**Ball-shaped coding robot for children**

**Who and why**
- Children from five plan a route and watch it run, with no screen. Parents and schools buy from us online.
- Robots that arrive loose or broken come back to us.

**What it is**
- A ball-shaped robot on two driven wheels, with two arms that are bent by hand.

**What it must do**
- Take forward, back, left, right and start from the child, on its top.
- Move one 127 mm floor tile at a time, within 2 s and to 5 mm, and make quarter turns.
- Follow a line, react to light, notice an obstacle and signal to a second robot; one press each.
- Show lit eyes and play sounds.
- Arms reach at least 110 mm from the body, hold any pose and carry a 3 g card in the hand.

**Limits**
- Body no more than 140 mm in any direction, arms aside; 450 g at most.
- Bears a child leaning on its top with 100 N.
- Takes no harm when a child pushes it along or holds its wheels.
- Survives a fall from a 0.75 m table, on any side, and parcel handling.
- Runs on smooth indoor floors and over the edge of a 1 mm mat.
- One hour of driving on a charge; full again within 4 hours.
- Charges by any standard USB-C cable, with a grip up to 12.35 × 6.5 mm.
- Meets EN 71-1 and EN IEC 62115. Hair and fingers stay out of the works.

**Making it**
- 60,000 a year, by a plastics moulder that assembles toys by hand.
- Moulds for body-sized pieces must open in a straight line; side slides only on pieces under about 80 mm.
- Assembly with screwdrivers and small hand presses; no welding or wet glue.

# The design

**What the floor asks of the wheels**

I start with the drive, because it fills the ball. At the 450 g limit, with all the weight on two wheels, each carries 2.2 N. On 55 mm tyres that grip with a friction of 1, a wheel slips at 2.2 N × 27.5 mm = 61 mN·m, so a drive that gives more can do everything the floor allows. One 127 mm tile in 2 s means at least 64 mm/s.

A 130-size brushed motor runs at 13,000 rpm on 3.7 V and gives about 0.7 mN·m at its best point. Three spur stages of 10:36 make 47:1 and, at 90% each, only 24 mN·m. A fourth stage of 12:40 brings 155:1 and 0.7 × 155 × 0.65 = 71 mN·m. The free speed is 84 rpm. I hold 45 rpm, which is 130 mm/s and about a second a tile before ramps. A worm would save stages, but at 40% efficiency the same ratio gives 44 mN·m, and a child's push could not turn it backwards.

Where do two motors go? The tyres are 21 mm wide with 50 mm between them. Two 25 mm motors end to end would fill that gap and leave nothing for gears. So each motor reaches across the middle plane, one ahead of the axle line and one behind it. The two drives are then the same drive turned round, and one gear case serves both sides. Only the lids are handed, because each carries a wheel well that keeps wires off the tyre.

The tyres span 92 mm. At the axle, 24.5 mm below and 12 mm ahead of the ball's middle, a 120 mm ball is 107 mm wide, so the wheels' middles stay inside it. A 100 mm ball would be 84 mm wide there and even those would stick out. I take 120 mm.

**Being pushed, and counting tiles**

A held wheel must not strip gears, so the output gear runs loose on the axle and drives a toothed ring pressed onto it. A spring of 7.5 N holds six dogs with 30° flanks in mesh. At a mean radius of 4.4 mm they cam out at 7.5 / tan 30° × 4.4 = 57 mN·m without friction, and near 75 to 80 with grease. That lies above normal tyre slip and puts only 8 N on the output teeth.

Eight slots in the black first gear chop a light beam. That gear turns 43.2 times per wheel turn, so one slot is 173 mm / 346 = 0.5 mm of floor. The count sits ahead of the clutch and doesn't see slip there or at the tyre; if that costs the 5 mm landing, the count must move past the clutch and the tyres grip better.

**The third foot**

In a quarter turn the rear support sweeps sideways, 39.5 mm behind the axle. A fixed roller would scrub, and a swivel castor kicks the robot off line whenever it reverses. A 14 mm acetal ball in a cup does neither. With the mass near the ball's middle, about 12 mm behind the axle and 50 mm up, the robot nods forward when braked above 9.8 × 12 / 50 = 2.4 m/s². A skid just ahead of the line sensors, 1.7 mm off the floor, catches it after about 4.5° and still clears a 1 mm mat.

**Arms that hold a pose**

Soft wire in rubber is the obvious arm, but wire cracks after many sharp bends and then pokes out. I use a chain of eight snapped links at 10 mm pitch. With the shoulder ball 76 mm from the middle and a 30 mm hand, the tip reaches 186 mm, or 126 mm beyond the shell. Nine joints of 27° curl it through 243°.

Links, hand and card weigh about 11 g. Even with all of it at the card, 105 mm from the shoulder, the joint holds only 0.011 N·m. I set the ball 0.08 mm tight in its socket and estimate 0.14 N·m when new and half that after wear. The 4.3 mm neck then sees 140 N·mm / 7.8 mm³ = 18 MPa, and about 29 at its 0.5 mm fillet. Acetal yields near 65; fatigue, and a bend forced past the stop, must be worked out. Ball and seat must each keep to 0.02 mm, so their inserts are cut steel-safe and polished to the measured moment. The hand is one polypropylene piece whose slit wedges the card.

**Splitting a ball for straight-pull moulds**

Split into top and bottom, the shells would need big side slides for the eyes and rear buttons. Split into front and rear, everything on each face draws straight out. The joint also passes through the shoulders and traps their flanges, with hexagons to stop them turning. Four screws from behind close it. Shells, chassis and gear housings are moulded ABS, 2 mm thick on the outside of the robot and 1.6 mm round the gears, with 1° of draft on outer walls and 0.6° on deep ones.

The crown is a polycarbonate cap with a strip of keys screwed to it from below. Its edge lies under the shells' rim and stands on four ribs. A central 100 N lean puts 25 N on each, at most 25 / (1.2 × 1.8) = 12 MPa; near one edge, two ribs take most of it, about twice as much each. Right over one rib, the whole 100 N would give 46 MPa, about ABS's yield: its true contact must be worked out, or the ribs thickened. Notches over the ribs stop the crown from turning. Below, the wheels take 27.5/39.5 of a central load, 35 N each. The outer bearing's middle lies 4.9 mm from the tyre's, so the 3 mm axle sees 172 N·mm / 2.65 mm³ = 65 MPa. With all 100 N over one wheel it is 185 MPa, still under the 300 or so of cold-drawn steel.

The rear buttons stand 3 mm proud and would hit first in a fall. Each bears on a silicone column that gives until the shell lands; I estimate 20 N on the switch. The power slider lies in a recess, where a knock in the parcel is unlikely to turn it on.

**The small pieces**

At 60,000 a year nearly everything is worth a steel mould. Gears alternate between acetal and nylon, which run well on each other. Axles are cold-headed, since 120,000 stepped pins are slow to turn. Hubs are polypropylene, which takes a pressed knurl without cracking; tyres are TPE, stretched on. Key mats are pressed silicone and the cell's pads die-cut adhesive foam, so there is no wet glue. Slides are kept to the links, hands, shoulders, port cover and gear case.

I buy the motors, gear pins, rear ball, a 28 mm speaker, connectors, light sensors and a protected 1 Ah pouch cell. The USB-C pocket is 13 × 7.5 mm. With corners of 2.5 mm radius it would pass the largest standard grip only if that were rounded by 1.1 mm, so they have 1 mm, and the ring on the port cover follows them. A square grip's corner then lies √(0.675² + 0.5²) = 0.84 mm from the middle of that curve, which leaves 0.16 mm.

**Wires and closing up**

Five boards sit where their work is: top, face, rear, floor and a main board over the drives. Plugged harnesses join them, kept off the tyres by the wheel wells. The rear one is an eight-wire ribbon that lets the rear shell stand 55 mm off while it is plugged in, then folds away.

The drives are built first and screwed to the chassis with the rear ball, floor board and cell; the main board is screwed to the gear cases. The front shell lies face down in a nest and takes the window, mask and face board, then the chassis, crown and shoulders. The last plugs go in through the open back, the rear shell closes, and the arms snap on. Service runs the same way backwards. There are 42 screws, which is much handwork, but every unit comes out again.

**Against the brief**

- Body size: met, 123 mm front to back over the buttons and about 131 mm on the diagonal through a tyre, within 140; the shoulders count as arms.
- Mass: about 400 g by estimate; to be weighed.
- Reach: met, 126 mm against 110. Pose: met on paper, as the loosest fit still holds about 0.035 N·m when worn, against 0.011; wear to be tested. Card: the slit grips only one over 1.1 mm thick, so the brief must name its thickness.
- Tile within 2 s: met on paper at 130 mm/s. Landing within 5 mm, and quarter turns: to be tested, since slip isn't counted.
- Keys, eyes and sound: drawn, but the key switches, eye lights and amplifier aren't in the model yet. Line, light, obstacle and signalling: one rear button each; ranges to be tested.
- 100 N lean: the axles hold by the sums above, a rib loaded alone isn't shown to; the whole path is to be tested.
- Pushing and held wheels: the clutch protects the gears; its slip torque depends on grease and is to be tested.
- Falls and parcel handling: to be tested.
- Smooth floors and mat edge: met while it runs level, with 1.7 mm under the lowest fixed point; braked hard at the edge, the skid can catch. Two loaded arms bent forward bring the mass up to 2 × 11 × 105 / 400 = 5.8 mm nearer the axle, and it then nods from 9.8 × 6.2 / 50 = 1.2 m/s². The controller therefore holds braking, and starts in reverse, to 1 m/s², to be tried with both arms forward; with such ramps a tile takes 127 / 130 + 0.13 = 1.1 s.
- One hour of driving: to be tested; it allows a mean of 1 A.
- Charging: 1 Ah at 0.5 A is 2 hours plus the tail, so 4 hours is met on paper.
- USB-C grip: met only with the socket centred. There is 0.3 mm a side, and 0.16 mm at the corners of a square-cornered grip of the full size. The play of the board's screws, 0.15 mm, and of the socket's legs, 0.05 mm, can move that corner out to 0.84 + 0.2 = 1.04 mm, past the 1 mm curve, so the pocket must grow. C-to-C cables also need 5.1 kΩ on each CC pin, still to be added.
- Moulds and assembly: met; the largest piece with slides, the gear case, is about 60 mm long against 80 allowed, and nothing is welded or wet-glued.
- Standards, hair and fingers: to be tested. Links that come off are small parts, so the pack and the shop page carry the warning that the robot isn't for children under three.

Two habits remain to be explained to the user: a curled arm twisted right round strikes the floor, so the robot is lifted for that; and a run is stopped with the start key, as there is no separate stop.

design.py (build123d, millimetres) builds the pieces and their assembly, and ends with product, the parts list, where each made piece names the folder of its shop programs. Its other words: bodies: what moves as one, the first standing still; joins: how the copies of a body hold; joints: a tree, each at 0 in the pose drawn; stops: copies that meet at the end of a range; couples: gears, screws, belts and cables; rolls: how it runs on the floor; springs: their two ends; cables: drawn only; order: each copy with the way it comes from, and how far; show: about six seconds of the product at work; along: threaded on before the wire is fixed; bends: pressed aside as the other moves; yearly: how many are made in a year; spec: the ratings, loads, sizes and flows of such a product; drives: what moves each axis; tools: tool points with their payload. Part 1 of 3:

FILE: design.py
"""A ball-shaped coding robot on two driven wheels, with two arms that are bent by hand. It faces +y; its right is +x."""

import math
from functools import cache

from build123d import *


# ---------------------------------------------------------------- sizes; heights count from the middle of the ball
# Moulding
WALL, THIN = 2, 1.6  # shells, inner pieces
DRAFT, FINE = 1, 0.6  # degrees, on outer walls and on deep ones
GAP = 0.2  # a side, round keys and windows
SCREW, PILOT, CLEAR, BOSS, WELL, WELL_BOSS = 2.6, 2.1, 2.9, 5.4, 5.8, 8.6  # thread-forming screw and what takes it
HEAD_D, HEAD_H = 4.9, 2.15
BOARD = 1.6

# Bought units, at their catalogue sizes
DC_MOTOR_D = 20.1  # can diameter
DC_MOTOR_FLATS = [15.1]  # thickness over the can's flats; none if it is round
DC_MOTOR_BODY = 25  # length of the can and its end cap
DC_MOTOR_CAP = 5  # length of the end cap
DC_MOTOR_TABS = 3  # length of the terminals behind it
DC_MOTOR_SHAFT = 2  # shaft diameter
DC_MOTOR_SHAFT_FLAT = (1.5, 7)  # thickness over its flat, and the flat's length
DC_MOTOR_SHAFT_L = 9  # shaft's end from the front
DC_MOTOR_BOSS = 6.1  # boss round the shaft, diameter
DC_MOTOR_BOSS_H = 1.6  # boss height
DC_MOTOR_SCREWS = []  # threads in the front from the middle, along x; none if it is clamped
DC_MOTOR_THREAD = 0  # their thread
DC_MOTOR_VENTS = []  # cooling windows in the can, height; none if closed
SPEAKER_D = 28  # outside diameter
SPEAKER_H = 5  # depth over all
SPEAKER_RIM = 2  # width of the gasket on the rim
SPEAKER_RIM_H = 0.6  # gasket thickness
SPEAKER_TRAY = 2.6  # basket depth, rim to floor
SPEAKER_FLOOR = 22  # diameter of the basket's floor
SPEAKER_CUP = 13.5  # magnet cup diameter
SPEAKER_VENT = 2.2  # vents in the floor

# Ball
R = 60
HEIGHT = 52  # of its middle above the floor
R_IN, R_MID = R - WALL, R - WALL / 2
BELLY_Z, BELLY_R = -45, 38  # flat underside, and the opening that the chassis closes
SEAM_X, SEAM_R = 47.3, 36.2  # root of the seam round each side dome: a groove, for the domes are moulded with the shells
RIM_Z, RIM_TILT = 37.5, 10  # the crown's rim falls to the right
EAR_X, EAR_R = 45.5, 36.8  # the right dome stands up beside the cap
BLEND = 0.6  # on the crown's rim, the strip's edges, the slider's bay and the port cover
LIP, LIP_H = 0.9, 1.5  # tongue of the front shell
SHELL_SCREWS = [(-42.5, 29.5, 10), (-52, -19, 0), (52, 16.5, 0), (52, -19, 0)]  # x, z, and the y at which the bosses meet
SHELL_SEAT = 3  # under their heads
RIB_X, RIB_Y, RIB_T, RIB_H = 19.5, 29.5, 1.2, 7  # four ribs carry the ball on the chassis

# Crown
CAP_R, CAP_WALL, CAP_FLANGE, CAP_NOTCH = R_IN - 0.15, 1.8, 3.5, 1.5
LEDGE_X, LEDGE_H = 33, 5.5  # four ribs in the shells bear the cap's edge when a hand leans on it
LEDGE_NOTCH, LEDGE_PLAY, LEDGE_FLARE = 1.5, 0.3, 5  # they stand in notches in that edge, which keep the crown from turning: deep, a side, degrees
STRIP_R, STRIP_W = 59.3, 52
KEY_D, KEY_OFF, KEY_TOP, KEY_EDGE = 13, 18, 59.6, 0.3
START_D, SPOKE_L, SPOKE_W = 8.6, 17.6, 1.4
KEY_SEAT, KEY_FLANGE, KEY_LIP, KEY_WALL, KEY_STEM = 55.5, 1.2, 1.1, 1.3, 3
KEY_PRELOAD, KEY_IDLE, TACT_STROKE, PIP_GIVE = 0.25, 0.2, 0.25, 0.2  # a dome is pressed in at rest, and its pip then clears the switch
KEY_TRAVEL = KEY_IDLE + TACT_STROKE + PIP_GIVE
KEY_RIB, KEY_NOTCH = (1.7, 1), 1.5  # a notch in each round key's flange rides on a rib, so that it fits one way and can't turn
KEY_SPOTS = [(0, KEY_OFF), (-KEY_OFF, 0), (0, -KEY_OFF), (KEY_OFF, 0)]
LIGHT_AT, LIGHT_D, LIGHT_DISH = (15, 29), 8.2, 5.4
LIGHT_FOOT, LIGHT_LUG = 1.4, 2  # heights of the window's foot, and of the lug that keeps it from turning
GRILLE_X, GRILLE_STEP, GRILLE_PITCH, GRILLE_D = 29.5, 4.3, 5, 2
TOP_Z = 42  # upper face of the top board
TOP_SCREWS = [(i * 17, j * 17) for i in (-1, 1) for j in (-1, 1)]
SPEAKER_AT, SPEAKER_Z, SPEAKER_SEAT, SPEAKER_OPEN = (28.5, 0), 33.5, 0.9, 24.4
SPEAKER_SQUEEZE = 0.2  # of its foam gasket
SPEAKER_SCREWS, HOLDER_T = [(30, -19), (30, 19)], 2.5
BAFFLE_T, CONE_ROOM, DUCT_X = 2.2, 1, 26.5  # baffle over the cone, and the flat side of the duct from it to the grille
BAFFLE_Z = SPEAKER_Z + BAFFLE_T
MAT_T, MAT_W, DOME_D, DOME_H, DOME_TOP, DOME_WEB, MAT_PEG = 1, 13, 10.6, 4.8, 6, 0.7, 2  # silicone key mats
STEM_END = DOME_H - KEY_PRELOAD
TACT_H = 1.5  # the switch under each dome
TOP_PEGS = [(-KEY_OFF / 2, 0), (KEY_OFF / 2, 0)]

# Face, as seen from the front
VISOR_W, VISOR_H, VISOR_CORNER, EYE_Z = 59, 27, 10, 9.5
VISOR_R, VISOR_IN, VISOR_FLANGE = 59.7, 56.7, 2.2
EYE_X, DOT_PITCH, DOT_D, DOTS = 13.8, 3.5, 2.6, 6
IR_SPOTS, IR_RINGS, IR_BORE = [(-3, 31), (8.7, 31)], (9.3, 7.4), 6.1  # receiver, emitter
FACE_Y, SHROUD_T, MASK_GAP, DIFFUSER_T, MASK_WALL = 41.5, 3.2, 0.3, 1.2, 1.3  # from the board's front outward
EYE_PAD, EYE_PAD_FITTED = (7, 21, 1.5), 1  # foam that presses diffuser, mask and window into the shell
MASK_PEGS, MASK_PEG = [(0, EYE_Z - 7), (0, EYE_Z + 7)], 2.8
FACE_SCREWS = [(-19, 28.2), (19, 28.2), (-31, -4.5), (31, -4.5)]

# Back, as seen from behind
BUTTON_D, BUTTON_PITCH, BUTTON_TOP, BUTTON_EDGE = 10, 13.4, 63, 0.8
BUTTON_SPOTS = [(0, k * BUTTON_PITCH) for k in (1.5, 0.5, -0.5, -1.5)]
BUTTON_CUSHION, CUSHION_GIVE = 7, 0.35  # a silicone column on each dome, and what a finger's 3 N squeeze it by; a fall, which drives the button flush, puts 20 N on the switch
BUTTON_TRAVEL = KEY_TRAVEL + CUSHION_GIVE
REAR_PEGS = [(0, -BUTTON_PITCH), (0, BUTTON_PITCH)]
BAY_AT, BAY_W, BAY_H, BAY_FLOOR, BAY_FLARE = (17.7, -2), 13.2, 16.6, 52, 30  # the slider's recess
KNOB_W, KNOB_H, KNOB_TOP, SLIDE = 7.6, 8.4, 54, 4
SLIDE_SPARE = 0.3  # at each end of the knob's window, so that the switch reaches its own ends
SLIDER_BACK, SLIDER_L = BAY_FLOOR - THIN - 1.5, KNOB_H + 2 * SLIDE + 2  # its plate, behind the bay's floor
COVER_X, COVER_L, COVER_W, COVER_T = -19.5, 25, 11, 1.6
TETHER_X, TETHER_D, TETHER_HOLE, TETHER_SEAT, TETHER_GUIDE = -28.5, 2.8, 3.1, 47.5, 2  # it slides freely
TETHER_BEAD, BARB, TAIL = (3.2, 0.8), (4.2, 2.6), (2, 10)  # across and long: the bead holds the cover open, and the tail pulls the barb through
RING_OVER, RING_DEEP, RING_WALL = 0.6, 1.8, 1.2  # the cover's ring is larger than the port, which squeezes it
COVER_PULL, COVER_SWING = 7, 213
USB_X, USB_FLOOR, USB_POCKET, USB_CORNER = -18, 51.1, (13, 7.5), 1  # room for the grip of a USB-C plug, even with square corners
USB_SHELL, USB_MOUTH, USB_H = (8.9, 3.2), (8.4, 2.6), 10.5  # USB-C receptacle, upright
USB_LEGS, USB_HOLE = [(i * 2.4, j * 2.15) for i in (-1, 1) for j in (-1, 1)], 0.7
PLUG_GRIP, PLUG_L = (11.6, 6.2, 16), 21
REAR_Y = 40.5  # outer face of the rear board
PLUG_Z = REAR_Y + USB_H + 0.45  # the grip of a USB-C plug that is right home
REAR_SCREWS = [(i * 12, j * 23) for i in (-1, 1) for j in (-1, 1)]
SWITCH, LEVER, SWITCH_PITCH, SWITCH_HOLE = (6.9, 12.7, 8), (3, 4, 4), 4.7, 1.6  # slide switch: across, along, high

# Wheels
AXLE_Y, TYRE_R, TYRE_IN, TYRE_W, HUB_R = 12, 27.5, 25, 21, 22.5
AXLE_Z = TYRE_R - HEIGHT
TREADS, TREAD_W, TREAD_DEEP, TREAD_WAVE = 36, 1.3, 0.7, 0.7
ARCH_R, ARCH_IN, ARCH_OUT = 30, 23.7, 48.1  # openings in the shells
FENDER_R, FENDER_T, FENDER_END, FENDER_GAP = 29.2, 1.5, 47, 0.5  # wheel wells on the gear lids, and their gap to the shells
RIM_R, HUB_FOOT, HUB_RIDGE, TYRE_STRETCH = 25.1, 33.3, (4, 0.6), 0.5

# Drive, in its own frame: the axle is z, which counts from the robot's middle plane; y is up
MODULE, PRESSURE, SHIFT, BACKLASH = 0.5, 20, 0.3, 0.05
STAGES = [(10, 36), (10, 36), (10, 36), (12, 40)]  # pinion and wheel, from the motor on
RATIO = math.prod(wheel / pinion for pinion, wheel in STAGES)
STAGE_WAYS = [163, 268, 302, 195]  # degrees from each pinion to its wheel
PINION_TIP = 6.1  # passes the seat of the motor's boss
GEAR_Z, GEAR_W, GEAR_TOP, OUTPUT_W = [10, 12.9, 15.8, 19.4], 2.4, [15.6, 18.5, 22.1], 2.6
PIN_D, PIN_L, PIN_Z, PIN_BOSS = 2, 12, [7.4, 9.5, 12.5], 3.7
PRESS, TIGHT, SLIP, RUN, FLOAT = 0.03, 0.1, 0.1, 0.15, 0.15  # fits across, and end play; a pin's press only locates it, for the lid shuts it in
# The axle is drawn smooth: the crests of its knurls stand 0.1 larger, 0.2 tight in what they carry
CASE_Z, CASE_SPLIT, CASE_TOP, LID_EAR = 7.6, 20, 24, 1.8
PINION_L, PINION_PRESS = DC_MOTOR_SHAFT_FLAT[1], 0.02  # the flat drives it, so 1% of strain is enough
PINION_Z = CASE_Z + DC_MOTOR_SHAFT_L - PINION_L  # it stops on the end of the flat
CASE_ROOMS = [7.4, 10.1, 10.1, 10.1, 11.1]  # inner radius round each shaft
CASE_FEET, CASE_FOOT_Y, CASE_POSTS, CASE_POST_Y, LUG = (-11, 11), -16.6, (-1, 20), 42.8, 5.6
LUG_Z = CASE_SPLIT - LUG / 2
MOTOR_D, MOTOR_FLATS, MOTOR_L, MOTOR_BOSS, MOTOR_TAB = DC_MOTOR_D, DC_MOTOR_FLATS[0], DC_MOTOR_BODY, DC_MOTOR_BOSS, 0.33 * DC_MOTOR_D
MOTOR_EARS, MOTOR_EAR_T = [(15, 280), (16.5, 106)], 2  # how far from the motor, and which way
CAP_END = CASE_Z - MOTOR_L - GAP  # the motor cap's floor
AXLE_D, AXLE_FROM, AXLE_TO, COLLAR_D, COLLAR_Z, COLLAR_T, BEARING_D = 3, 4.8, 40.8, 6.5, 10, 1, 6
JOURNAL_D, CLUTCH_SEAT = 4.5, 3.4  # under the output gear, and under the clutch ring, whose bore clears the hub's knurl
CLUTCH_D, CLUTCH_T, CLUTCH_L, DOGS, DOG_H, DOG_W, DOG_FLANK = 12, 2.2, 6, 6, 0.6, 1.4, 30
CLUTCH_Z = GEAR_Z[3] + OUTPUT_W
SPRING_D, SPRING_WIRE, SPRING_COILS, SPRING_FREE, SPRING_SEAT = 6.2, 0.6, 4, 10.9, 1.5  # 7.5 N: greased, the clutch slips near 0.08 N m
SPRING_L = GEAR_Z[3] - SPRING_SEAT - COLLAR_Z - COLLAR_T
SLOTS, SLOT_R = 8, 5.5  # encoder in the first wheel
SENSOR, SENSOR_SLOT, SENSOR_LEGS, SENSOR_HOLE = (14, 5, 14.5), (5, 12), (10, 2.54), 0.8  #: long, thick, high; its slot: wide, deep

# Chassis
DECK_Z, CHASSIS_LIP = BELLY_Z + WALL, 2.5
BALL_Y, BALL_D, CUP_D, CUP_END = -27.5, 14, 17.4, -48.7
BALL_PLAY = 0.25  # a side
CUP_SEAT, CUP_SCREWS = -41, [(-12.5, BALL_Y), (12.5, BALL_Y)]
LINE_Y, LINE_W, LINE_L, LINE_END, SKID_W, SKID_L, SKID_END = 27.2, 25, 16.5, -48.3, 15, 3.4, -50.3
SENSOR_Y, LINE_X, LINE_WINDOW, FLOOR_Z = 26, 3.1, (12.6, 11), -41
FLOOR_SCREWS = [(-9.1, SENSOR_Y), (9.1, SENSOR_Y)]
CELL, CELL_Y, PAD, PAD_CORNER = (30, 8, 42), -26.2, (26, 5, 30), 2  # pouch cell 803040, and foam that it squeezes by a third
TRAY_Z, CUSHION = -31.6, (30, 9, 3)  # the cell's floor, and the foam on it, which it squeezes likewise
HOOD_Z, CUP_PILOT_END = TRAY_Z + THIN, -33.8
HOOD, HOOD_SCREWS = (31, 10.8, 44.1), [(-21, CELL_Y), (21, CELL_Y)]  # inside, at the top
HOOD_RIB_X = 7.2
MAIN_Z = AXLE_Z + CASE_POST_Y
MAIN_LEFT, MAIN_RIGHT, MAIN_BACK, MAIN_FRONT, MAIN_SLOT = -35, 37, -23, 35.5, (13, 7)
MAIN_OUTLINE = [(MAIN_LEFT, MAIN_BACK), (MAIN_RIGHT, MAIN_BACK), (MAIN_RIGHT, MAIN_FRONT), (MAIN_LEFT, MAIN_FRONT)]
MAIN_SCREWS = [(s * LUG_Z, AXLE_Y + s * u) for s in (-1, 1) for u in CASE_POSTS]
DRIVE_SCREWS = [(s * LUG_Z, AXLE_Y + u) for s in (-1, 1) for u in CASE_FEET]

# Boards: outlines, and JST PH sockets as ways, x, y, turn, and how they stand: up, under the board, or on their side at its edge
TOP_OUTLINE = [(-25, -24), (-18, -31), (18, -31), (25, -24), (25, 26), (16, 32.5), (12, 34), (6, 34), (-2, 26), (-25, 26)]
FACE_OUTLINE = [(-35, -8), (35, -8), (35, 17), (22.5, 31), (12, 33.8), (-8, 33.8), (-22.5, 31), (-35, 17)]
REAR_OUTLINE = [(-25, -21), (-18, -27.5), (21, -27.5), (37, -18), (37, -11), (30, -4), (30, 18), (21, 27.5), (-18, 27.5), (-25, 21)]
FLOOR_OUTLINE = [(-7, 11.5), (7, 11.5), (12.5, 19), (12.5, 33), (-12.5, 33), (-12.5, 19)]
PH_PITCH, PH_HOLE, PH_H, PH_MATED = 2, 0.75, 6, 8
PH_SIDE, PH_AXIS = 6.25, 2.8  # side entry: from the legs to the mouth, and the wires' height over the board
RIBBON_X = 27.3  # the rear harness runs between the cell and the right shell
SOCKETS = {
    "cell": ("Main", 3, -6, MAIN_BACK + PH_SIDE, 0, "side"),
    "rear": ("Main", 8, RIBBON_X, MAIN_BACK + PH_SIDE, 0, "side"),
    "top": ("Main", 4, -22, MAIN_BACK + PH_SIDE, 0, "side"),
    "speaker": ("Main", 2, 8, MAIN_BACK + PH_SIDE, 0, "side"),
    "face": ("Main", 8, -28.5, 3, 90, "up"),
    "floor": ("Main", 4, 0, 24, 180, "up"),
    "left motor": ("Main", 2, MAIN_RIGHT - PH_SIDE, -5, 90, "side"),
    "right motor": ("Main", 2, MAIN_LEFT + PH_SIDE, 27, 270, "side"),
    "top board": ("Top", 4, -14, -26, 0, "under"),
    "face board": ("Face", 8, 7, 24.5, 0, "under"),
    "rear board": ("Rear", 8, RIBBON_X, -15, 0, "under"),
    "floor board": ("Floor", 4, 0, 15.5, 180, "up"),
}
LED_PITCH, LED_HOLE, LINE_PAIR = 2.54, 0.9, (SENSOR_Y + 2.6, SENSOR_Y - 2.6)
FACE_DIODE, LINE_DIODE, LIGHT_SENSOR = (5, 8.6), (3, 5.3), (3, 4.5)  # across, high
LIGHT_LEGS = [(LIGHT_AT[0] + s * LED_PITCH / 2, LIGHT_AT[1]) for s in (-1, 1)]
SWITCH_LEGS = [(BAY_AT[0], BAY_AT[1] + k * SWITCH_PITCH) for k in (-1, 0, 1)]

# Arms
SHOULDER_X, SHOULDER_D, DOME_END, BEAD_D, BEAD_END, SHOULDER_BALL = 59.6, 20, 66.8, 10, 71.6, 76
STEM_AF, STEM_FLANGE = 14, (20, 57, 1.4)  # hexagon and flange between the shells
LINKS, LINK_PITCH, LINK_D, JOINT_D, NECK_D = 8, 10, 9.6, 6.5, 4.3
# Ball and seat are each held to 0.02 either way: their inserts are cut steel-safe and polished to the bending moment
JOINT_GRIP = 0.08  # a dry joint bends at about 0.14 N m when new, and at half that later
JOINT_LANDS, JOINT_LAND, JOINT_LEAD = 3, 2.5, 0.3  # a link's socket grips on so many lands of this width, which rise from its rim by the lead-in
JOINT_MOUTH, JOINT_THROAT, LINK_SKIRT, LINK_BORE, NECK_BLEND, SWING = 6.15, 5.9, 1.8, 2.4, 0.5, 27
BALL_BORE, BALL_LIP = 4.5, 1.7  # each ball is an open cup, 1 mm thick, that gives as much as its socket does
HAND_L, HAND_W, HAND_T, HAND_TIP, HAND_WIDEST, HAND_KNEE = 30, 14.6, 10, (6.4, 5.6), 5, 17
JAW_HOLE, JAW_AT, JAW_SLIT, NOTCH_D, NOTCH_PITCH, NOTCHES = 4.6, 11.5, 1.1, 2.6, 3.4, 4
CUFF_NOTCH, CUFF_DEEP = 4.2, 1.6  # in the rim of the hand's socket, under each jaw
POSE = {
    -1: [(1, -21, 0), (-18, 3, 0), (-20, -15, 0), (-24, 11, 0), (-25, 8, 0), (-26, 2, 0), (-8, -11, 0), (1, 1, 0), (7, 2, 40)],
    1: [(-18, 6, 0), (-24, -11, 0), (-25, -8, 0), (-11, -3, 0), (-23, 11, 0), (-25, -6, 0), (-18, -5, 0), (0, 4, 0), (4, 5, 90)],
}

CUT, KEEP = Mode.SUBTRACT, Mode.INTERSECT
FOOT = (Align.CENTER, Align.CENTER, Align.MIN)
MIDDLE = [(0, 0)]
SIDES = {-1: "left", 1: "right"}


# ---------------------------------------------------------------- features that many pieces share
def slope(degrees):
    return math.tan(math.radians(degrees))


def polar(length, degrees, start=(0, 0)):
    return start[0] + length * math.cos(math.radians(degrees)), start[1] + length * math.sin(math.radians(degrees))


def rise(radius, *across):
    """How high a ball of that radius stands at that distance from its axis."""
    return math.sqrt(radius**2 - sum(v * v for v in across))


def globe(radius, mode=Mode.ADD, centre=(0, 0, 0)):
    with Locations(Plane(centre, x_dir=(0, 0, -1), z_dir=(1, 0, 0))):
        Sphere(radius, mode=mode)


def beyond(point, way, mode=Mode.ADD):
    """All that lies on one side of a plane."""
    with Locations(Plane(point, z_dir=way)):
        Box(8 * R, 8 * R, 4 * R, align=FOOT, mode=mode)


def posts(spots, z0, z1, d, degrees=0, mode=Mode.ADD):
    """Bosses, pins or holes: d across at z0, widening by the draft toward z1."""
    length = abs(z1 - z0)
    with Locations(*[Plane((x, y, z0), x_dir=(1, 0, 0), z_dir=(0, 0, z1 - z0)) for x, y in spots]):
        if degrees:
            Cone(d / 2, d / 2 + length * slope(degrees), length, align=FOOT, mode=mode)
        else:
            Cylinder(d / 2, length, align=FOOT, mode=mode)


def oblong(spot, z, w, h, corner=0, turn=0):
    """A rectangle with round corners; with corners of half its width, a slot."""
    with BuildSketch(Plane.XY.offset(z)) as outline:
        with Locations(Location((*spot, 0), (0, 0, turn))):
            if corner > min(w, h) / 2 - 0.001:
                SlotOverall(max(w, h), min(w, h), rotation=90 * (h > w))
            elif corner > 0:
                RectangleRounded(w, h, corner)
            else:
                Rectangle(w, h)
    return outline.sketch


def drawn(outline, length, degrees, mode=Mode.ADD):
    """Extrudes a level outline along z; its walls lean outward by the draft."""
    with BuildPart(mode=Mode.PRIVATE) as body:
        extrude(outline, length, dir=(0, 0, 1))
        if degrees:
            walls = [face for face in body.faces() if abs(face.normal_at().Z) < 0.5]
            draft(walls, Plane(origin=(0, 0, outline.vertices()[0].Z), z_dir=(0, 0, length)), -degrees)
    add(body.part, mode=mode)


def pad(spot, z0, z1, w, h, corner=0, degrees=0, mode=Mode.ADD, turn=0):
    """A block, rib or pocket: w by h at z0, widening by the draft toward z1."""
    drawn(oblong(spot, z0, w, h, corner, turn), z1 - z0, degrees, mode)


def turned(*points, mode=Mode.ADD):
    """Revolves an outline of (radius, z) about z. A point in a list of its own lies on an arc between its neighbours."""
    with BuildSketch(Plane.XZ) as section:
        with BuildLine():
            for k, point in enumerate(points):
                after = points[(k + 1) % len(points)]
                if isinstance(point, list):
                    ThreePointArc(points[k - 1], point[0], after)
                elif not isinstance(after, list):
                    Line(point, after)
        make_face()
    revolve(section.sketch, Axis.Z, mode=mode)


def lead_in(spots, z, way, d, size=0.3):
    """Chamfers the mouths of holes that run from z along way."""
    posts(spots, z + way * size, z - way * size, d, 45, CUT)


def pilots(spots, z0, z1):
    """Holes for thread-forming screws."""
    posts(spots, z0, z1, PILOT, -FINE, CUT)
    lead_in(spots, z0, math.copysign(1, z1 - z0), PILOT)


def wall_pilots(spots, z0, radius):
    """Pilot holes cored as far as a ball of that radius, so that the skin over them doesn't sink."""
    for spot in spots:
        pilots([spot], z0, round(rise(radius, math.hypot(*spot) + PILOT / 2), 1))


@cache
def above(radius, spot, w, h=None, degrees=0):
    """A slot, or a round of diameter w, that stands on a ball of that radius and reaches out past the shell."""
    foot = rise(radius, abs(spot[0]) + w / 2, abs(spot[1]) + (h or w) / 2) - 1
    with BuildPart() as room:
        if h:
            pad(spot, foot, R + 3, w, h, min(w, h) / 2, degrees)
        else:
            posts([spot], foot, R + 3, w, degrees)
        globe(radius, CUT)
    return room.part


def edges_on(part, radius, *tests):
    """The edges that lie on a ball of that radius and pass each test all along."""
    return [edge for edge in part.edges() if all(abs((at := edge @ t).length - radius) < 0.01 and all(test(at) for test in tests) for t in (0.1, 0.5, 0.9))]


def key_ribs(spots, d, travel):
    """Beside each key's hole, toward the ball's axis; they stay in the flanges' notches through the whole stroke."""
    for x, y in spots:
        way, face = math.degrees(math.atan2(y, x)), math.hypot(x, y) - d / 2 - 2 * GAP
        pad(polar(face - KEY_RIB[0] / 2, way), rise(KEY_SEAT - KEY_FLANGE, face) - travel - 0.8, R, *KEY_RIB, degrees=FINE, turn=way)


# ---------------------------------------------------------------- shells: z points out of each, y is up; hand is -1 in front and 1 behind
@cache
def crown_opening(hand):
    with BuildPart() as opening:
        beyond((hand * (SEAM_X + GAP), 0, 0), (-hand, 0, 0))
        Cylinder(EAR_R, 2 * R, rotation=(0, 90, 0), mode=CUT)
        beyond((hand * EAR_X, 0, 0), (-hand, 0, slope(DRAFT)))
        beyond((0, RIM_Z, 0), (hand * slope(RIM_TILT), 1, slope(DRAFT)), KEEP)
    return opening.part


@cache
def wheel_arches(hand):
    with BuildPart() as arches:
        with Locations((0, AXLE_Z, -hand * AXLE_Y)):
            Cylinder(ARCH_R, 2 * R, rotation=(0, 90, 180))
        beyond((ARCH_IN, 0, 0), (1, 0, -slope(DRAFT)), KEEP)
        beyond((ARCH_OUT, 0, 0), (-1, 0, -slope(DRAFT)), KEEP)
        mirror(about=Plane.YZ)
    return arches.part


def shell_spots(hand):
    return [((hand * x, z), -hand * y) for x, z, y in SHELL_SCREWS]


@cache
def shell_blank():
    """Half the hollow ball, with the grooves round its side domes."""
    with BuildPart() as shell:
        with BuildSketch():
            Circle(R)
            Circle(R_IN, mode=CUT)
            split(bisect_by=Plane.XZ, keep=Keep.BOTTOM)
            with BuildSketch(mode=CUT):
                Polygon((SEAM_X, SEAM_R), (SEAM_X + 3, SEAM_R), (SEAM_X - GAP, SEAM_R + 3), align=None)
                mirror(about=Plane.YZ)
        revolve(axis=Axis.X, revolution_arc=180)
    return shell.part


def shoulder_sockets():
    with BuildSketch(Plane.YZ) as hexagon:
        RegularPolygon(STEM_AF / 2 + FLOAT, 6, major_radius=False)
    return extrude(hexagon.sketch, R + 1, both=True, mode=Mode.PRIVATE)


def shell_openings(hand):
    add(crown_opening(hand), mode=CUT)
    add(wheel_arches(hand), mode=CUT)
    beyond((0, BELLY_Z - GAP, 0), (0, -1, slope(FINE)), CUT)
    with Locations(Plane((0, DECK_Z, 0), x_dir=(0, 0, -1), z_dir=(0, -1, 0))):
        Cylinder(BELLY_R, 2 * WALL, align=FOOT, mode=CUT)
    add(shoulder_sockets(), mode=CUT)


def crown_rim(shell, hand):
    """The outer edge of the opening for the crown."""
    return edges_on(shell, R, lambda at: abs(at.Y - RIM_Z + hand * at.X * slope(RIM_TILT) + at.Z * slope(DRAFT)) < 0.01)


def chassis_ribs():
    for s in (-1, 1):
        pad((s * RIB_X, DECK_Z + RIB_H / 2 + 0.05), RIB_Y, R, RIB_T, RIB_H, degrees=FINE)


def ledge_seats():
    """The floors of the cap's notches: x and z."""
    return [(x, RIM_Z - CAP_FLANGE + LEDGE_NOTCH - x * slope(RIM_TILT)) for x in (-LEDGE_X, LEDGE_X)]


def cap_ledges(hand):
    for x, seat in ledge_seats():
        top = seat - 0.1
        start = rise(CAP_R - CAP_WALL, x, top) - 0.7
        pad((hand * x, top - LEDGE_H / 2), start, R, RIB_T, LEDGE_H, degrees=FINE)


def web(spot, z0, thick):
    """Ties a boss to the wall."""
    way = math.degrees(math.atan2(spot[1], spot[0]))
    pad(polar(5, way, spot), z0, R, 10, thick, degrees=FINE, turn=way)


def make_front_shell():
    with BuildPart() as inside:
        for spot, z in shell_spots(-1):
            posts([spot], z, R, BOSS, FINE)
            web(spot, z, BOSS - 1 if z == 0 else RIB_T)
        posts(FACE_SCREWS, FACE_Y, R, BOSS, DRAFT)
        chassis_ribs()
        cap_ledges(-1)
        globe(R_MID, KEEP)
    with BuildPart() as shell:
        add(shell_blank())
        add(inside.part)
        turned((R_IN + 0.05, 0), (R_IN + 0.05, -LIP_H), (R_IN + 0.05 + LIP, -LIP_H), (R_IN + 0.05 + LIP, 0))
        pad((0, 0), 0, -LIP_H, 2 * R, STEM_FLANGE[0], degrees=30, mode=CUT)  # the tongue stops short of the shoulders
        shell_openings(-1)
        fillet(crown_rim(shell, -1), BLEND)
        pad((0, EYE_Z), FACE_Y + SHROUD_T, R + 1, VISOR_W + 2 * GAP, VISOR_H + 2 * GAP, VISOR_CORNER + GAP, mode=CUT)
        for spot, ring in zip(IR_SPOTS, IR_RINGS):
            add(above(R_MID + 0.1, spot, ring), mode=CUT)
        posts(IR_SPOTS, FACE_Y, R, IR_BORE - 2 * GAP, mode=CUT)
        for spot, z in shell_spots(-1):
            wall_pilots([spot], z, R - 1.4)
        wall_pilots(FACE_SCREWS, FACE_Y, R - 1)
    return shell.part


@cache
def rear_recesses():
    """What is sunk into the back from outside: screw wells, the slider's bay and the charging port."""
    with BuildPart() as room:
        for spot, z in shell_spots(1):
            posts([spot], z + SHELL_SEAT, R - 15, WELL - GAP, FINE)
        pad(BAY_AT, BAY_FLOOR, R + 1, BAY_W, BAY_H, 1, BAY_FLARE)
        pad(BAY_AT, BAY_FLOOR, BAY_FLOOR + 1, KNOB_W + 3, KNOB_H + SLIDE + 2.4, 1.5, mode=CUT)  # frame round the knob
        add(above(R - COVER_T, (COVER_X + 0.75, 0), COVER_L + 2 * GAP + 1.5, COVER_W + 2 * GAP))  # longer by a finger nail
        pad((USB_X, 0), USB_FLOOR, R, *USB_POCKET, USB_CORNER, DRAFT)
        posts([(TETHER_X, 0)], TETHER_SEAT + TETHER_GUIDE, R - 6, TETHER_HOLE, 20)  # leads the barb in
    return room.part


def make_rear_shell():
    with BuildPart() as inside:
        for spot, z in shell_spots(1):
            posts([spot], z, R, WELL_BOSS, FINE)
            if z:
                web(spot, 0, RIB_T)
        posts(REAR_SCREWS, REAR_Y, R, BOSS, DRAFT)
        chassis_ribs()
        cap_ledges(1)
        add(above(KEY_SEAT, (0, 0), BUTTON_D + 2.8, 3 * BUTTON_PITCH + BUTTON_D + 2.8, DRAFT))  # guides the buttons
        key_ribs(BUTTON_SPOTS, BUTTON_D, BUTTON_TOP - R)
        pad(BAY_AT, BAY_FLOOR - THIN, R, BAY_W + 2, BAY_H + 2, 2, BAY_FLARE)
        add(above(R - COVER_T - THIN, (COVER_X, 0), COVER_L + 4, COVER_W + 4))
        pad((USB_X, 0), USB_FLOOR - THIN, R, USB_POCKET[0] + 2 * THIN, USB_POCKET[1] + 2 * THIN, USB_CORNER + THIN, DRAFT)
        posts([(TETHER_X, 0)], TETHER_SEAT, R, 2 * TETHER_HOLE, DRAFT)
        globe(R_MID, KEEP)
    with BuildPart() as shell:
        add(shell_blank())
        add(inside.part)
        turned((R_IN - 0.2, 0), (R_IN - 0.2, LIP_H + GAP), (R_IN + LIP + FLOAT, LIP_H + GAP), (R_IN + LIP + FLOAT, 0), mode=CUT)
        shell_openings(1)
        add(rear_recesses(), mode=CUT)
        fillet(crown_rim(shell, 1), BLEND)
        fillet(edges_on(shell, R, lambda at: abs(at.X - BAY_AT[0]) < BAY_W and abs(at.Y - BAY_AT[1]) < BAY_H), BLEND)
        for spot, z in shell_spots(1):
            posts([spot], z, z + SHELL_SEAT, CLEAR, mode=CUT)
        posts(BUTTON_SPOTS, R + 1, R - 12, BUTTON_D + 2 * GAP, FINE, CUT)
        pad(BAY_AT, BAY_FLOOR - THIN, BAY_FLOOR + 1, KNOB_W + 2 * GAP, KNOB_H + SLIDE + 2 * SLIDE_SPARE, 0.5, mode=CUT)
        pad((USB_X, 0), USB_FLOOR - THIN, USB_FLOOR, USB_SHELL[0] + 2 * GAP, USB_SHELL[1] + 2 * GAP, 1.4, mode=CUT)
        posts([(TETHER_X, 0)], TETHER_SEAT, TETHER_SEAT + TETHER_GUIDE, TETHER_HOLE, mode=CUT)
        wall_pilots(REAR_SCREWS, REAR_Y, R - 1.4)
    return shell.part


# ---------------------------------------------------------------- crown
def rim(drop=0, lean=0):
    """A point and the upward normal of the crown's rim."""
    return (0, 0, RIM_Z - drop), (slope(RIM_TILT), slope(lean), 1)


def cap_notches():
    """They run along y, the way that the shells close."""
    for x, seat in ledge_seats():
        pad((x, 0), seat, seat - 2 * LEDGE_NOTCH, RIB_T + 2 * LEDGE_PLAY, 3 * R, degrees=LEDGE_FLARE, mode=CUT)


def make_cap():
    with BuildPart() as inside:
        posts(TOP_SCREWS, TOP_Z, R, WELL_BOSS, DRAFT)
        posts(SPEAKER_SCREWS, BAFFLE_Z, R, BOSS, DRAFT)
        with BuildPart():  # a duct from the speaker's baffle to the grille, closed all round
            posts([SPEAKER_AT], BAFFLE_Z, R, SPEAKER_D - 0.6, FINE)
            beyond((DUCT_X, 0, BAFFLE_Z), (1, 0, slope(FINE)), KEEP)
            with BuildPart(mode=CUT):
                posts([SPEAKER_AT], BAFFLE_Z, R, SPEAKER_OPEN, -FINE)
                beyond((DUCT_X + RIB_T, 0, BAFFLE_Z), (1, 0, -slope(FINE)), KEEP)
        globe(CAP_R - CAP_WALL / 2, KEEP)
    with BuildPart() as cap:
        globe(CAP_R)
        globe(CAP_R - CAP_WALL, CUT)
        beyond(*rim(CAP_FLANGE), KEEP)
        beyond((EAR_X - GAP, 0, RIM_Z - 8), (1, 0, slope(DRAFT)), CUT)
        with BuildPart(mode=CUT):  # room for the face's sensors
            pad((0, R - 15), 0, R, STRIP_W, 30)
            beyond(*rim(CAP_NOTCH), CUT)
        cap_notches()
        add(inside.part)
        posts(TOP_SCREWS, TOP_Z + THIN, R, WELL, DRAFT, CUT)
        posts(TOP_SCREWS, TOP_Z, R, CLEAR, mode=CUT)
        posts(KEY_SPOTS, TOP_Z, R, KEY_D + 2.7, mode=CUT)
        posts(MIDDLE, TOP_Z, R, START_D + 3.4, mode=CUT)  # no wider, so that the cap backs the strip between the keys
        for turn in (0, 90):
            pad((0, 0), TOP_Z, R, 2 * KEY_OFF, SPOKE_W + 1, mode=CUT, turn=turn)
        posts([LIGHT_AT], TOP_Z - 3, R, LIGHT_D + 2.8, mode=CUT)
        grille = [(GRILLE_X + row * GRILLE_STEP, k * GRILLE_PITCH) for row in range(3) for k in range(row - 2, 3 - row)]
        posts(grille, TOP_Z - 3, R, GRILLE_D, mode=CUT)
        wall_pilots(SPEAKER_SCREWS, BAFFLE_Z, CAP_R - 1.3)
    return cap.part


def make_strip():
    with BuildPart() as inside:
        for spot in KEY_SPOTS:
            add(above(KEY_SEAT, spot, KEY_D + 2.4))
        key_ribs(KEY_SPOTS, KEY_D, KEY_TRAVEL)
        add(above(KEY_SEAT, (0, 0), START_D + 3))
        posts([LIGHT_AT], TOP_Z + LIGHT_FOOT + FLOAT, R, LIGHT_D + 2 * KEY_LIP, FINE)
        posts(TOP_SCREWS, TOP_Z + THIN, R, BOSS, DRAFT)
        globe(STRIP_R - 0.7, KEEP)
    with BuildPart() as strip:
        globe(STRIP_R)
        globe(CAP_R + 0.02, CUT)
        for s in (-1, 1):
            beyond((s * STRIP_W / 2, 0, TOP_Z), (s, 0, slope(DRAFT) / 2), CUT)
            beyond(*rim(lean=s * DRAFT), KEEP)  # its ends lie on the rim
        fillet(edges_on(strip, STRIP_R, lambda at: abs(at.X) > STRIP_W / 2 - GAP), BLEND)
        add(inside.part)
        posts(KEY_SPOTS, R, TOP_Z, KEY_D + 2 * GAP, FINE, CUT)
        posts(MIDDLE, R, TOP_Z, START_D + 2 * GAP, FINE, CUT)
        for turn in (0, 90):
            pad((0, 0), R, TOP_Z, SPOKE_L + 2 * GAP, SPOKE_W + 2 * GAP, SPOKE_W / 2 + GAP, FINE, CUT, turn)
        posts([LIGHT_AT], R - 8, TOP_Z, LIGHT_D, FINE, CUT)
        pad(polar(LIGHT_D / 2, 180, LIGHT_AT), TOP_Z + LIGHT_FOOT + LIGHT_LUG + GAP, TOP_Z, 4, RIB_T + GAP, mode=CUT)
        wall_pilots(TOP_SCREWS, TOP_Z + THIN, STRIP_R - 1.1)
    return strip.part


def key_cap(offset, d, top, stem_end, spokes=False, edge=0):
    """A hollow key, offset from the ball's axis, whose face and flange follow the ball. Its stem stands on a dome of the mat."""
    centre, face = (-offset, 0, 0), rise(top, max(offset - d / 2, 0)) + 0.2
    with BuildPart() as key:
        posts(MIDDLE, face, TOP_Z, d, FINE)
        for turn in (0, 90) * spokes:
            pad((0, 0), face, TOP_Z, SPOKE_L, SPOKE_W, SPOKE_W / 2, FINE, turn=turn)
        globe(top, KEEP, centre)
        if edge:
            fillet(key.faces().filter_by(GeomType.SPHERE).edges(), edge)
        with BuildPart():
            posts(MIDDLE, face, TOP_Z, d + 2 * KEY_LIP)
            globe(KEY_SEAT, KEEP, centre)
            if not spokes:
                pad((-d / 2 - KEY_LIP - FLOAT, 0), face, TOP_Z, 2 * KEY_LIP, KEY_NOTCH, mode=CUT)
        globe(KEY_SEAT - KEY_FLANGE, CUT, centre)
        with BuildPart(mode=CUT):
            posts(MIDDLE, face, TOP_Z, d - 2 * KEY_WALL - GAP, DRAFT)
            globe(top - THIN, KEEP, centre)
        with BuildPart():
            posts(MIDDLE, stem_end, face, KEY_STEM, FINE)
            globe(top - THIN / 2, KEEP, centre)
    return key.part


def make_direction_key():
    return key_cap(KEY_OFF, KEY_D, KEY_TOP, TOP_Z + STEM_END, edge=KEY_EDGE)


def make_start_key():
    return key_cap(0, START_D, KEY_TOP, TOP_Z + STEM_END, spokes=True)


def make_inner_button():
    return key_cap(BUTTON_PITCH / 2, BUTTON_D, BUTTON_TOP, REAR_Y + STEM_END + BUTTON_CUSHION, edge=BUTTON_EDGE)


def make_outer_button():
    return key_cap(BUTTON_PITCH * 1.5, BUTTON_D, BUTTON_TOP, REAR_Y + STEM_END + BUTTON_CUSHION, edge=BUTTON_EDGE)


def key_mat(domes, pegs, bars, cushion=0):
    """Each dome is a spring under its key, and its pip presses the switch that it covers."""
    foot, crown, pip = DOME_D / 2, DOME_TOP / 2, TACT_H + KEY_IDLE + KEY_PRELOAD
    with BuildPart() as dome:
        turned((foot, 0), (foot, MAT_T), (crown, DOME_H - 1.2), (crown, DOME_H), (0, DOME_H), (0, pip), (KEY_STEM / 2 - GAP, pip),
               (KEY_STEM / 2, DOME_H - 1.6), (crown - 0.4, DOME_H - 1.6), (foot - DOME_WEB, MAT_T - GAP), (foot - DOME_WEB, 0))
        if cushion:
            posts(MIDDLE, DOME_H, DOME_H + cushion, DOME_TOP, -DRAFT)
    with BuildPart() as mat:
        for length, turn in bars:
            pad((0, 0), 0, MAT_T, length + MAT_W, MAT_W, MAT_W / 2, turn=turn)
        posts(domes, 0, MAT_T, DOME_D - DOME_WEB, mode=CUT)
        with Locations(*domes):
            add(dome.part)
        posts(pegs, 0, -BOARD - 0.6, MAT_PEG + GAP)
    return mat.part


def make_top_mat():
    return key_mat(MIDDLE + KEY_SPOTS, TOP_PEGS, [(2 * KEY_OFF, 0), (2 * KEY_OFF, 90)])


def make_rear_mat():
    return key_mat(BUTTON_SPOTS, REAR_PEGS, [(3 * BUTTON_PITCH, 90)], BUTTON_CUSHION)


def make_light_window():
    """A smoked lens over the light sensor. Its foot is shut in between the strip and the top board."""
    centre, face = (-LIGHT_AT[0], -LIGHT_AT[1], -TOP_Z), R - 8 - TOP_Z
    with BuildPart() as window:
        posts(MIDDLE, face + 1, 0, LIGHT_D - GAP, FINE)
        globe(STRIP_R + GAP, KEEP, centre)
        posts(MIDDLE, 0, LIGHT_FOOT, LIGHT_D + 2 * KEY_LIP)
        pad((-LIGHT_D / 2, 0), LIGHT_FOOT, LIGHT_FOOT + LIGHT_LUG, 2 * (KEY_LIP - GAP), RIB_T)
        with BuildPart(mode=CUT):  # a sunk ring round the lens
            posts(MIDDLE, 0, face + 1, LIGHT_DISH + 0.6)
            posts(MIDDLE, 0, face + 1, LIGHT_DISH - 2, mode=CUT)
            globe(STRIP_R - 0.3, CUT, centre)
        with BuildPart(mode=CUT):
            posts(MIDDLE, 0, face, LIGHT_D - 1.9, -DRAFT)
            globe(STRIP_R - 1.5, KEEP, centre)
    return window.part


SPEAKER_EARS = [(x - SPEAKER_AT[0], y) for x, y in SPEAKER_SCREWS]


def speaker_plate(z, d):
    """A round with an ear for each screw."""
    x, y = SPEAKER_EARS[1]
    posts(MIDDLE, 0, z, d)
    pad((x, 0), 0, z, BOSS + 1, 2 * y + BOSS + 1, BOSS / 2 + 0.5)
    posts(SPEAKER_EARS, 0, z, CLEAR, mode=CUT)


def make_speaker_baffle():
    """Lies on the whole gasket, and opens only into the cap's duct: the cone's front is shut off from its back."""
    with BuildPart() as baffle:
        speaker_plate(BAFFLE_T, SPEAKER_D)
        posts(MIDDLE, 0, CONE_ROOM, SPEAKER_OPEN, mode=CUT)
        with BuildPart(mode=CUT):
            posts(MIDDLE, CONE_ROOM, BAFFLE_T, SPEAKER_OPEN)
            beyond((DUCT_X + RIB_T - SPEAKER_AT[0], 0, 0), (1, 0, 0), KEEP)
    return baffle.part


def make_speaker_holder():
    with BuildPart() as holder:
        speaker_plate(-HOLDER_T, SPEAKER_D + 3.2)
        posts(MIDDLE, 0, -SPEAKER_SEAT, SPEAKER_D + 0.3, mode=CUT)
        posts(MIDDLE, 0, -HOLDER_T, SPEAKER_OPEN, mode=CUT)
    return holder.part


# ---------------------------------------------------------------- face
def make_visor():
    with BuildPart() as visor:
        pad((0, EYE_Z), R, R / 2, VISOR_W, VISOR_H, VISOR_CORNER)
        globe(VISOR_R, KEEP)
        with BuildPart():
            pad((0, EYE_Z), R, R / 2, VISOR_W + 2 * VISOR_FLANGE, VISOR_H + 2 * VISOR_FLANGE, VISOR_CORNER + VISOR_FLANGE)
            globe(R_IN, KEEP)
        globe(VISOR_IN, CUT)
    return visor.part


MASK_W, MASK_H, MASK_CORNER, MASK_FOOT = VISOR_W - 1, VISOR_H - 1, VISOR_CORNER - 1, FACE_Y + SHROUD_T + MASK_GAP
DIFFUSER_R, DIFFUSER_INSET = VISOR_IN - MASK_WALL, THIN + GAP
PAD_HOLES = [(x, y - EYE_Z) for x, y in MASK_PEGS]


def make_eye_mask():
    steps = [(k - (DOTS - 1) / 2) * DOT_PITCH for k in range(DOTS)]
    dots = [(s * EYE_X + u, EYE_Z + v) for s in (-1, 1) for u in steps for v in steps if max(abs(u), abs(v)) > DOT_PITCH]
    with BuildPart() as mask:
        pad((0, EYE_Z), MASK_FOOT, R, MASK_W, MASK_H, MASK_CORNER, -FINE)
        globe(VISOR_IN, KEEP)
        with BuildPart(mode=CUT):
            pad((0, EYE_Z), MASK_FOOT, R, MASK_W - 2.2, MASK_H - 2.2, MASK_CORNER - 1.1, -FINE)
            posts(MASK_PEGS, MASK_FOOT, R, MASK_PEG, FINE, CUT)
            globe(VISOR_IN - MASK_WALL, KEEP)
        posts(MASK_PEGS, MASK_FOOT, FACE_Y - BOARD + GAP, MASK_PEG, -FINE)  # they line up diffuser, pad, shroud and board
        posts(dots, MASK_FOOT + 1, R, DOT_D, mode=CUT)
    return mask.part


def make_diffuser():
    """An opal shell that lies in the mask, 7 to 11 mm ahead of the lights; its two posts stand on the foam pad."""
    foot = FACE_Y + SHROUD_T + EYE_PAD_FITTED
    with BuildPart() as diffuser:
        pad((0, EYE_Z), R, R / 2, MASK_W - 2 * DIFFUSER_INSET, MASK_H - 2 * DIFFUSER_INSET, MASK_CORNER - DIFFUSER_INSET)
        globe(DIFFUSER_R - DIFFUSER_T, CUT)
        posts(MASK_PEGS, foot, R, BOSS, FINE)
        globe(DIFFUSER_R, KEEP)
        posts(MASK_PEGS, DIFFUSER_R, foot, MASK_PEG + 2 * GAP, FINE, CUT)
    return diffuser.part


def make_eye_pad():
    with BuildPart() as foam:
        pad((0, 0), 0, EYE_PAD[2], *EYE_PAD[:2], PAD_CORNER)
        posts(PAD_HOLES, 0, EYE_PAD[2], MASK_PEG + GAP, mode=CUT)
    return foam.part


def make_face_shroud():
    """Walls in the eyes' lights, and keeps the infrared emitter from shining straight into the receiver."""
    top = FACE_Y + SHROUD_T
    with BuildPart() as shroud:
        pad((0, EYE_Z), FACE_Y, top, MASK_W, MASK_H, MASK_CORNER)
        pad((0, EYE_Z), FACE_Y, top, MASK_W - 2 * THIN, MASK_H - 2 * THIN, MASK_CORNER - THIN, mode=CUT)
        pad((0, EYE_Z), FACE_Y, top, BOSS, MASK_H - THIN)
        for x, y in IR_SPOTS:
            pad((x, (y + EYE_Z + MASK_H / 2 - 1) / 2), top - SHROUD_T / 2, top, 3, y - EYE_Z - MASK_H / 2 + 1)  # bridges the socket's legs
        with BuildPart():
            posts(IR_SPOTS, FACE_Y, R, IR_BORE + 2.3, -FINE)
            globe(R_IN - 0.1, KEEP)
        posts(IR_SPOTS, FACE_Y, R, IR_BORE, -FINE, CUT)
        posts(MASK_PEGS, FACE_Y, top, MASK_PEG + GAP, mode=CUT)
    return shroud.part


# ---------------------------------------------------------------- back
def make_slider():
    back, front = SLIDER_BACK, BAY_FLOOR - THIN - 0.1
    with BuildPart() as slider:
        pad((0, 0), back, front, KNOB_W + 3.4, SLIDER_L, 1)
        pad((0, 0), front, KNOB_TOP, KNOB_W, KNOB_H, 0.5, -DRAFT)
        with BuildSketch(Plane.YZ):
            with Locations((0, KNOB_TOP - 0.1)), GridLocations(2, 1, 4, 1):
                Circle(0.65)
        extrude(amount=KNOB_W / 2 - 0.6, both=True)
        pad((0, 0), REAR_Y + SWITCH[2] + LEVER[2] + GAP, back, LEVER[0] + GAP, LEVER[1] + GAP, degrees=FINE, mode=CUT)  # fork over the lever
    return slider.part


def under_cover(mode=Mode.ADD):
    """The flap's underside runs straight across, so that the mould's slides open under it."""
    with Locations((-TETHER_X, 0, 0)):
        Cylinder(R - COVER_T, 2 * R, rotation=(90, 0, 0), mode=mode)


def make_port_cover():
    """A soft flap on a barbed tether, which is its z axis; a ring on its back plugs the port."""
    centre, plug = (-TETHER_X, 0, 0), (USB_X - TETHER_X, 0)
    barb, (wide, high) = TETHER_SEAT - COVER_PULL, (size + RING_OVER for size in USB_POCKET)
    stalk, bead, tail, tip = TETHER_D / 2, TETHER_BEAD[0] / 2, TAIL[0] / 2, barb - BARB[1] - TAIL[1]
    with BuildPart() as cover:
        pad((COVER_X - TETHER_X, 0), R + 1, R / 2, COVER_L, COVER_W, COVER_W / 2)
        under_cover(CUT)
        with BuildPart():
            pad(plug, R, R / 2, wide, high, USB_CORNER + RING_OVER / 2)
            pad(plug, R, R / 2, wide - 2 * RING_WALL, high - 2 * RING_WALL, USB_CORNER / 2, mode=CUT)
            globe(R - COVER_T - RING_DEEP, CUT, centre)
        turned((0, R), (stalk, R), (stalk, barb + TETHER_BEAD[1] + 0.4), (bead, barb + TETHER_BEAD[1]), (bead, barb), (BARB[0] / 2, barb), (BARB[0] / 2, barb - 0.5),
               (tail, barb - BARB[1]), (tail, tip + 1), (tail / 2, tip), (0, tip))
        globe(R, KEEP, centre)
        fillet(cover.faces().filter_by(GeomType.SPHERE).sort_by(SortBy.AREA)[-1].edges(), BLEND)
    return cover.part


# ---------------------------------------------------------------- drive
def shaft_spots():
    """Motor, three gear pins and axle."""
    spots = [(0, 0)]
    for (pinion, wheel), way in zip(STAGES[::-1], STAGE_WAYS[::-1]):
        spots.insert(0, polar(-MODULE * (pinion + wheel) / 2, way, spots[0]))
    return spots


def gear_turns():
    """How far each shaft is turned, so that a tooth stands in a gap."""
    turns = [0]
    for (pinion, wheel), way in zip(STAGES, STAGE_WAYS):
        turns.append(way + 180 + 180 / wheel - (turns[-1] - way) * pinion / wheel)
    return turns


SHAFTS, TURNS = shaft_spots(), gear_turns()
MOTOR_AT, PINS = SHAFTS[0], SHAFTS[1:4]
MOTOR_SCREWS = [polar(*ear, MOTOR_AT) for ear in MOTOR_EARS]
CASE_EARS = [(MOTOR_SCREWS[1], SHAFTS[1]), (polar(15, 165), SHAFTS[4]), (polar(14, -20, SHAFTS[3]), SHAFTS[3])]  # screw, and the room that it is tied to
CASE_SCREWS = [screw for screw, _ in CASE_EARS]
SENSOR_Z = GEAR_Z[0] + GEAR_W / 2  # it hangs from the main board and straddles the first wheel
SENSOR_SPOTS = [(s * SENSOR_Z, AXLE_Y + s * SHAFTS[1][0]) for s in SIDES]

@cache
def teeth(count, z):
    """Involute outline; pinions are shifted outward and wheels inward."""
    shift, angle = SHIFT if count < 17 else -SHIFT, math.radians(PRESSURE)
    pitch = MODULE * count / 2
    base, root, tip = pitch * math.cos(angle), pitch - MODULE * (1.25 - shift), pitch + MODULE * (1 + shift)
    tip = PINION_TIP / 2 if count == STAGES[0][0] else tip

    def flank(radius, side):
        roll = math.acos(min(base / radius, 1))
        half = (MODULE * (math.pi / 2 + 2 * shift * math.tan(angle)) - BACKLASH) / (2 * pitch) + math.tan(angle) - angle - math.tan(roll) + roll
        return polar(radius, side * math.degrees(half))

    with BuildLine() as tooth:
        for side in (-1, 1):
            Line(flank(root, side), flank(base, side))
            ThreePointArc(*[flank(radius, side) for radius in (base, (base + tip) / 2, tip)])
        Line(flank(tip, -1), flank(tip, 1))
        Line(flank(root, 1), Vector(flank(root, -1)).rotate(Axis.Z, 360 / count))
    with BuildSketch(Plane.XY.offset(z)) as outline:
        make_face([edge.rotate(Axis.Z, 360 * k / count) for k in range(count) for edge in tooth.edges()])
    return outline.sketch


def make_pinion():
    """Its bore has the flat of the motor's shaft."""
    bore = DC_MOTOR_SHAFT - PINION_PRESS
    with BuildPart() as pinion:
        extrude(teeth(STAGES[0][0], 0), PINION_L)
        with BuildPart(mode=CUT):
            posts(MIDDLE, 0, PINION_L, bore)
            posts(MIDDLE, 0, GAP, bore + 2 * GAP, -45)  # lead-in
            beyond((DC_MOTOR_SHAFT_FLAT[0] - DC_MOTOR_SHAFT / 2, 0, 0), (1, 0, 0), CUT)
    return pinion.part


def compound_gear(k, slots=0):
    with BuildPart() as gear:
        extrude(teeth(STAGES[k][1], 0), GEAR_W)
        extrude(teeth(STAGES[k + 1][0], GEAR_W), GEAR_TOP[k] - GEAR_Z[k] - GEAR_W)
        posts(MIDDLE, 0, GEAR_TOP[k] - GEAR_Z[k], PIN_D + RUN, mode=CUT)
        lead_in(MIDDLE, 0, 1, PIN_D + RUN)
        if slots:
            with BuildSketch(), PolarLocations(SLOT_R, slots):
                SlotOverall(3, 2)
            extrude(amount=GEAR_W, mode=CUT)
    return gear.part


def make_first_gear():
    """Black, so that its slotted web chops the encoder's beam."""
    return compound_gear(0, SLOTS)


def make_second_gear():
    return compound_gear(1)


def make_third_gear():
    return compound_gear(2)


def dogs(z, more=0, mode=Mode.ADD):
    """The clutch's radial teeth, whose flanks cam out under overload."""
    with BuildSketch(Plane.YZ.offset(AXLE_D - more)) as section:
        with Locations((0, z)):
            Trapezoid(DOG_W + 2 * more, DOG_H + more, 90 - DOG_FLANK, align=(Align.CENTER, Align.MIN))
    dog = extrude(section.sketch, CLUTCH_D / 2 - AXLE_D - GAP + 12 * more, mode=Mode.PRIVATE)
    with PolarLocations(0, DOGS):
        add(dog, mode=mode)


def make_output_gear():
    with BuildPart() as gear:
        extrude(teeth(STAGES[3][1], 0), OUTPUT_W)
        posts(MIDDLE, 0, -SPRING_SEAT, COLLAR_D)
        dogs(OUTPUT_W)
        posts(MIDDLE, -SPRING_SEAT, OUTPUT_W, JOURNAL_D + RUN, mode=CUT)
        lead_in(MIDDLE, -SPRING_SEAT, 1, JOURNAL_D + RUN, GAP)
    return gear.part


def make_clutch_ring():
    with BuildPart() as ring:
        posts(MIDDLE, 0, CLUTCH_T, CLUTCH_D)
        posts(MIDDLE, CLUTCH_L, CLUTCH_T, BEARING_D + 1.4, DRAFT)
        dogs(0, 0.04, CUT)
        posts(MIDDLE, 0, CLUTCH_L, CLUTCH_SEAT - TIGHT, mode=CUT)
        lead_in(MIDDLE, 0, 1, CLUTCH_SEAT - TIGHT, GAP)
    return ring.part


def make_clutch_spring():
    with BuildPart() as spring:
        posts(MIDDLE, 0, SPRING_L, SPRING_D)
        posts(MIDDLE, 0, SPRING_L, SPRING_D - 2 * SPRING_WIRE, mode=CUT)
    return spring.part


def axle_outline():
    shank, collar, journal, seat, edge = AXLE_D / 2, COLLAR_D / 2, JOURNAL_D / 2, CLUTCH_SEAT / 2, 0.3
    top, seat_end = COLLAR_Z + COLLAR_T, CLUTCH_Z + CLUTCH_L - 0.3
    return [(0, AXLE_FROM), (shank - edge, AXLE_FROM), (shank, AXLE_FROM + edge), (shank, COLLAR_Z), (collar - GAP, COLLAR_Z), (collar, COLLAR_Z + GAP),
            (collar, top - GAP), (collar - GAP, top), (journal, top), (journal, CLUTCH_Z), (seat, CLUTCH_Z), (seat, seat_end - 0.5), (shank, seat_end),
            (shank, AXLE_TO - edge), (shank - edge, AXLE_TO), (0, AXLE_TO)]


def make_axle():
    """Knurled under the clutch ring and under the hub. The ring stops on the journal's shoulder, which sets the clutch's spring and the end play."""
    with BuildPart() as axle:
        turned(*axle_outline())
    return axle.part


def case_rooms(z0, z1, more, mode=Mode.ADD):
    """The rounds about the five shafts, narrowing from the joint face at z0."""
    for spot, radius in zip(SHAFTS, CASE_ROOMS):
        posts([spot], z0, z1, 2 * (radius + more), -DRAFT if more else -FINE, mode)


def case_ear(screw, room, z0, z1, d, tie, degrees=0):
    way = math.degrees(math.atan2(room[1] - screw[1], room[0] - screw[0]))
    posts([screw], z0, z1, d, degrees)
    pad(polar(4, way, screw), z0, z1, 8, tie, degrees=degrees, turn=way)


def sensor_window(mode):
    """The encoder's sensor dips through it, and all but closes it."""
    end = CASE_POST_Y - SENSOR[2] - 0.3
    pad((SHAFTS[1][0], end + SENSOR[2] / 2), SENSOR_Z + SENSOR[0] / 2 + 0.3, CASE_Z - 1, SENSOR[1] + 0.6, SENSOR[2], degrees=FINE, mode=mode)


def case_lugs():
    """Feet and board posts: where along x, from which y, to which y."""
    return [(u, CASE_FOOT_Y, -6) for u in CASE_FEET] + [(u, CASE_POST_Y, 26) for u in CASE_POSTS]


def lug_pilots(level, mode):
    for u, end, root in case_lugs():
        if end == level:
            depth = 7.4 if end < 0 else 9.5
            with Locations(Plane((u, end, LUG_Z), z_dir=(0, root - end, 0))):
                Cone(PILOT / 2, PILOT / 2 - depth * slope(FINE), depth, align=FOOT, mode=mode)
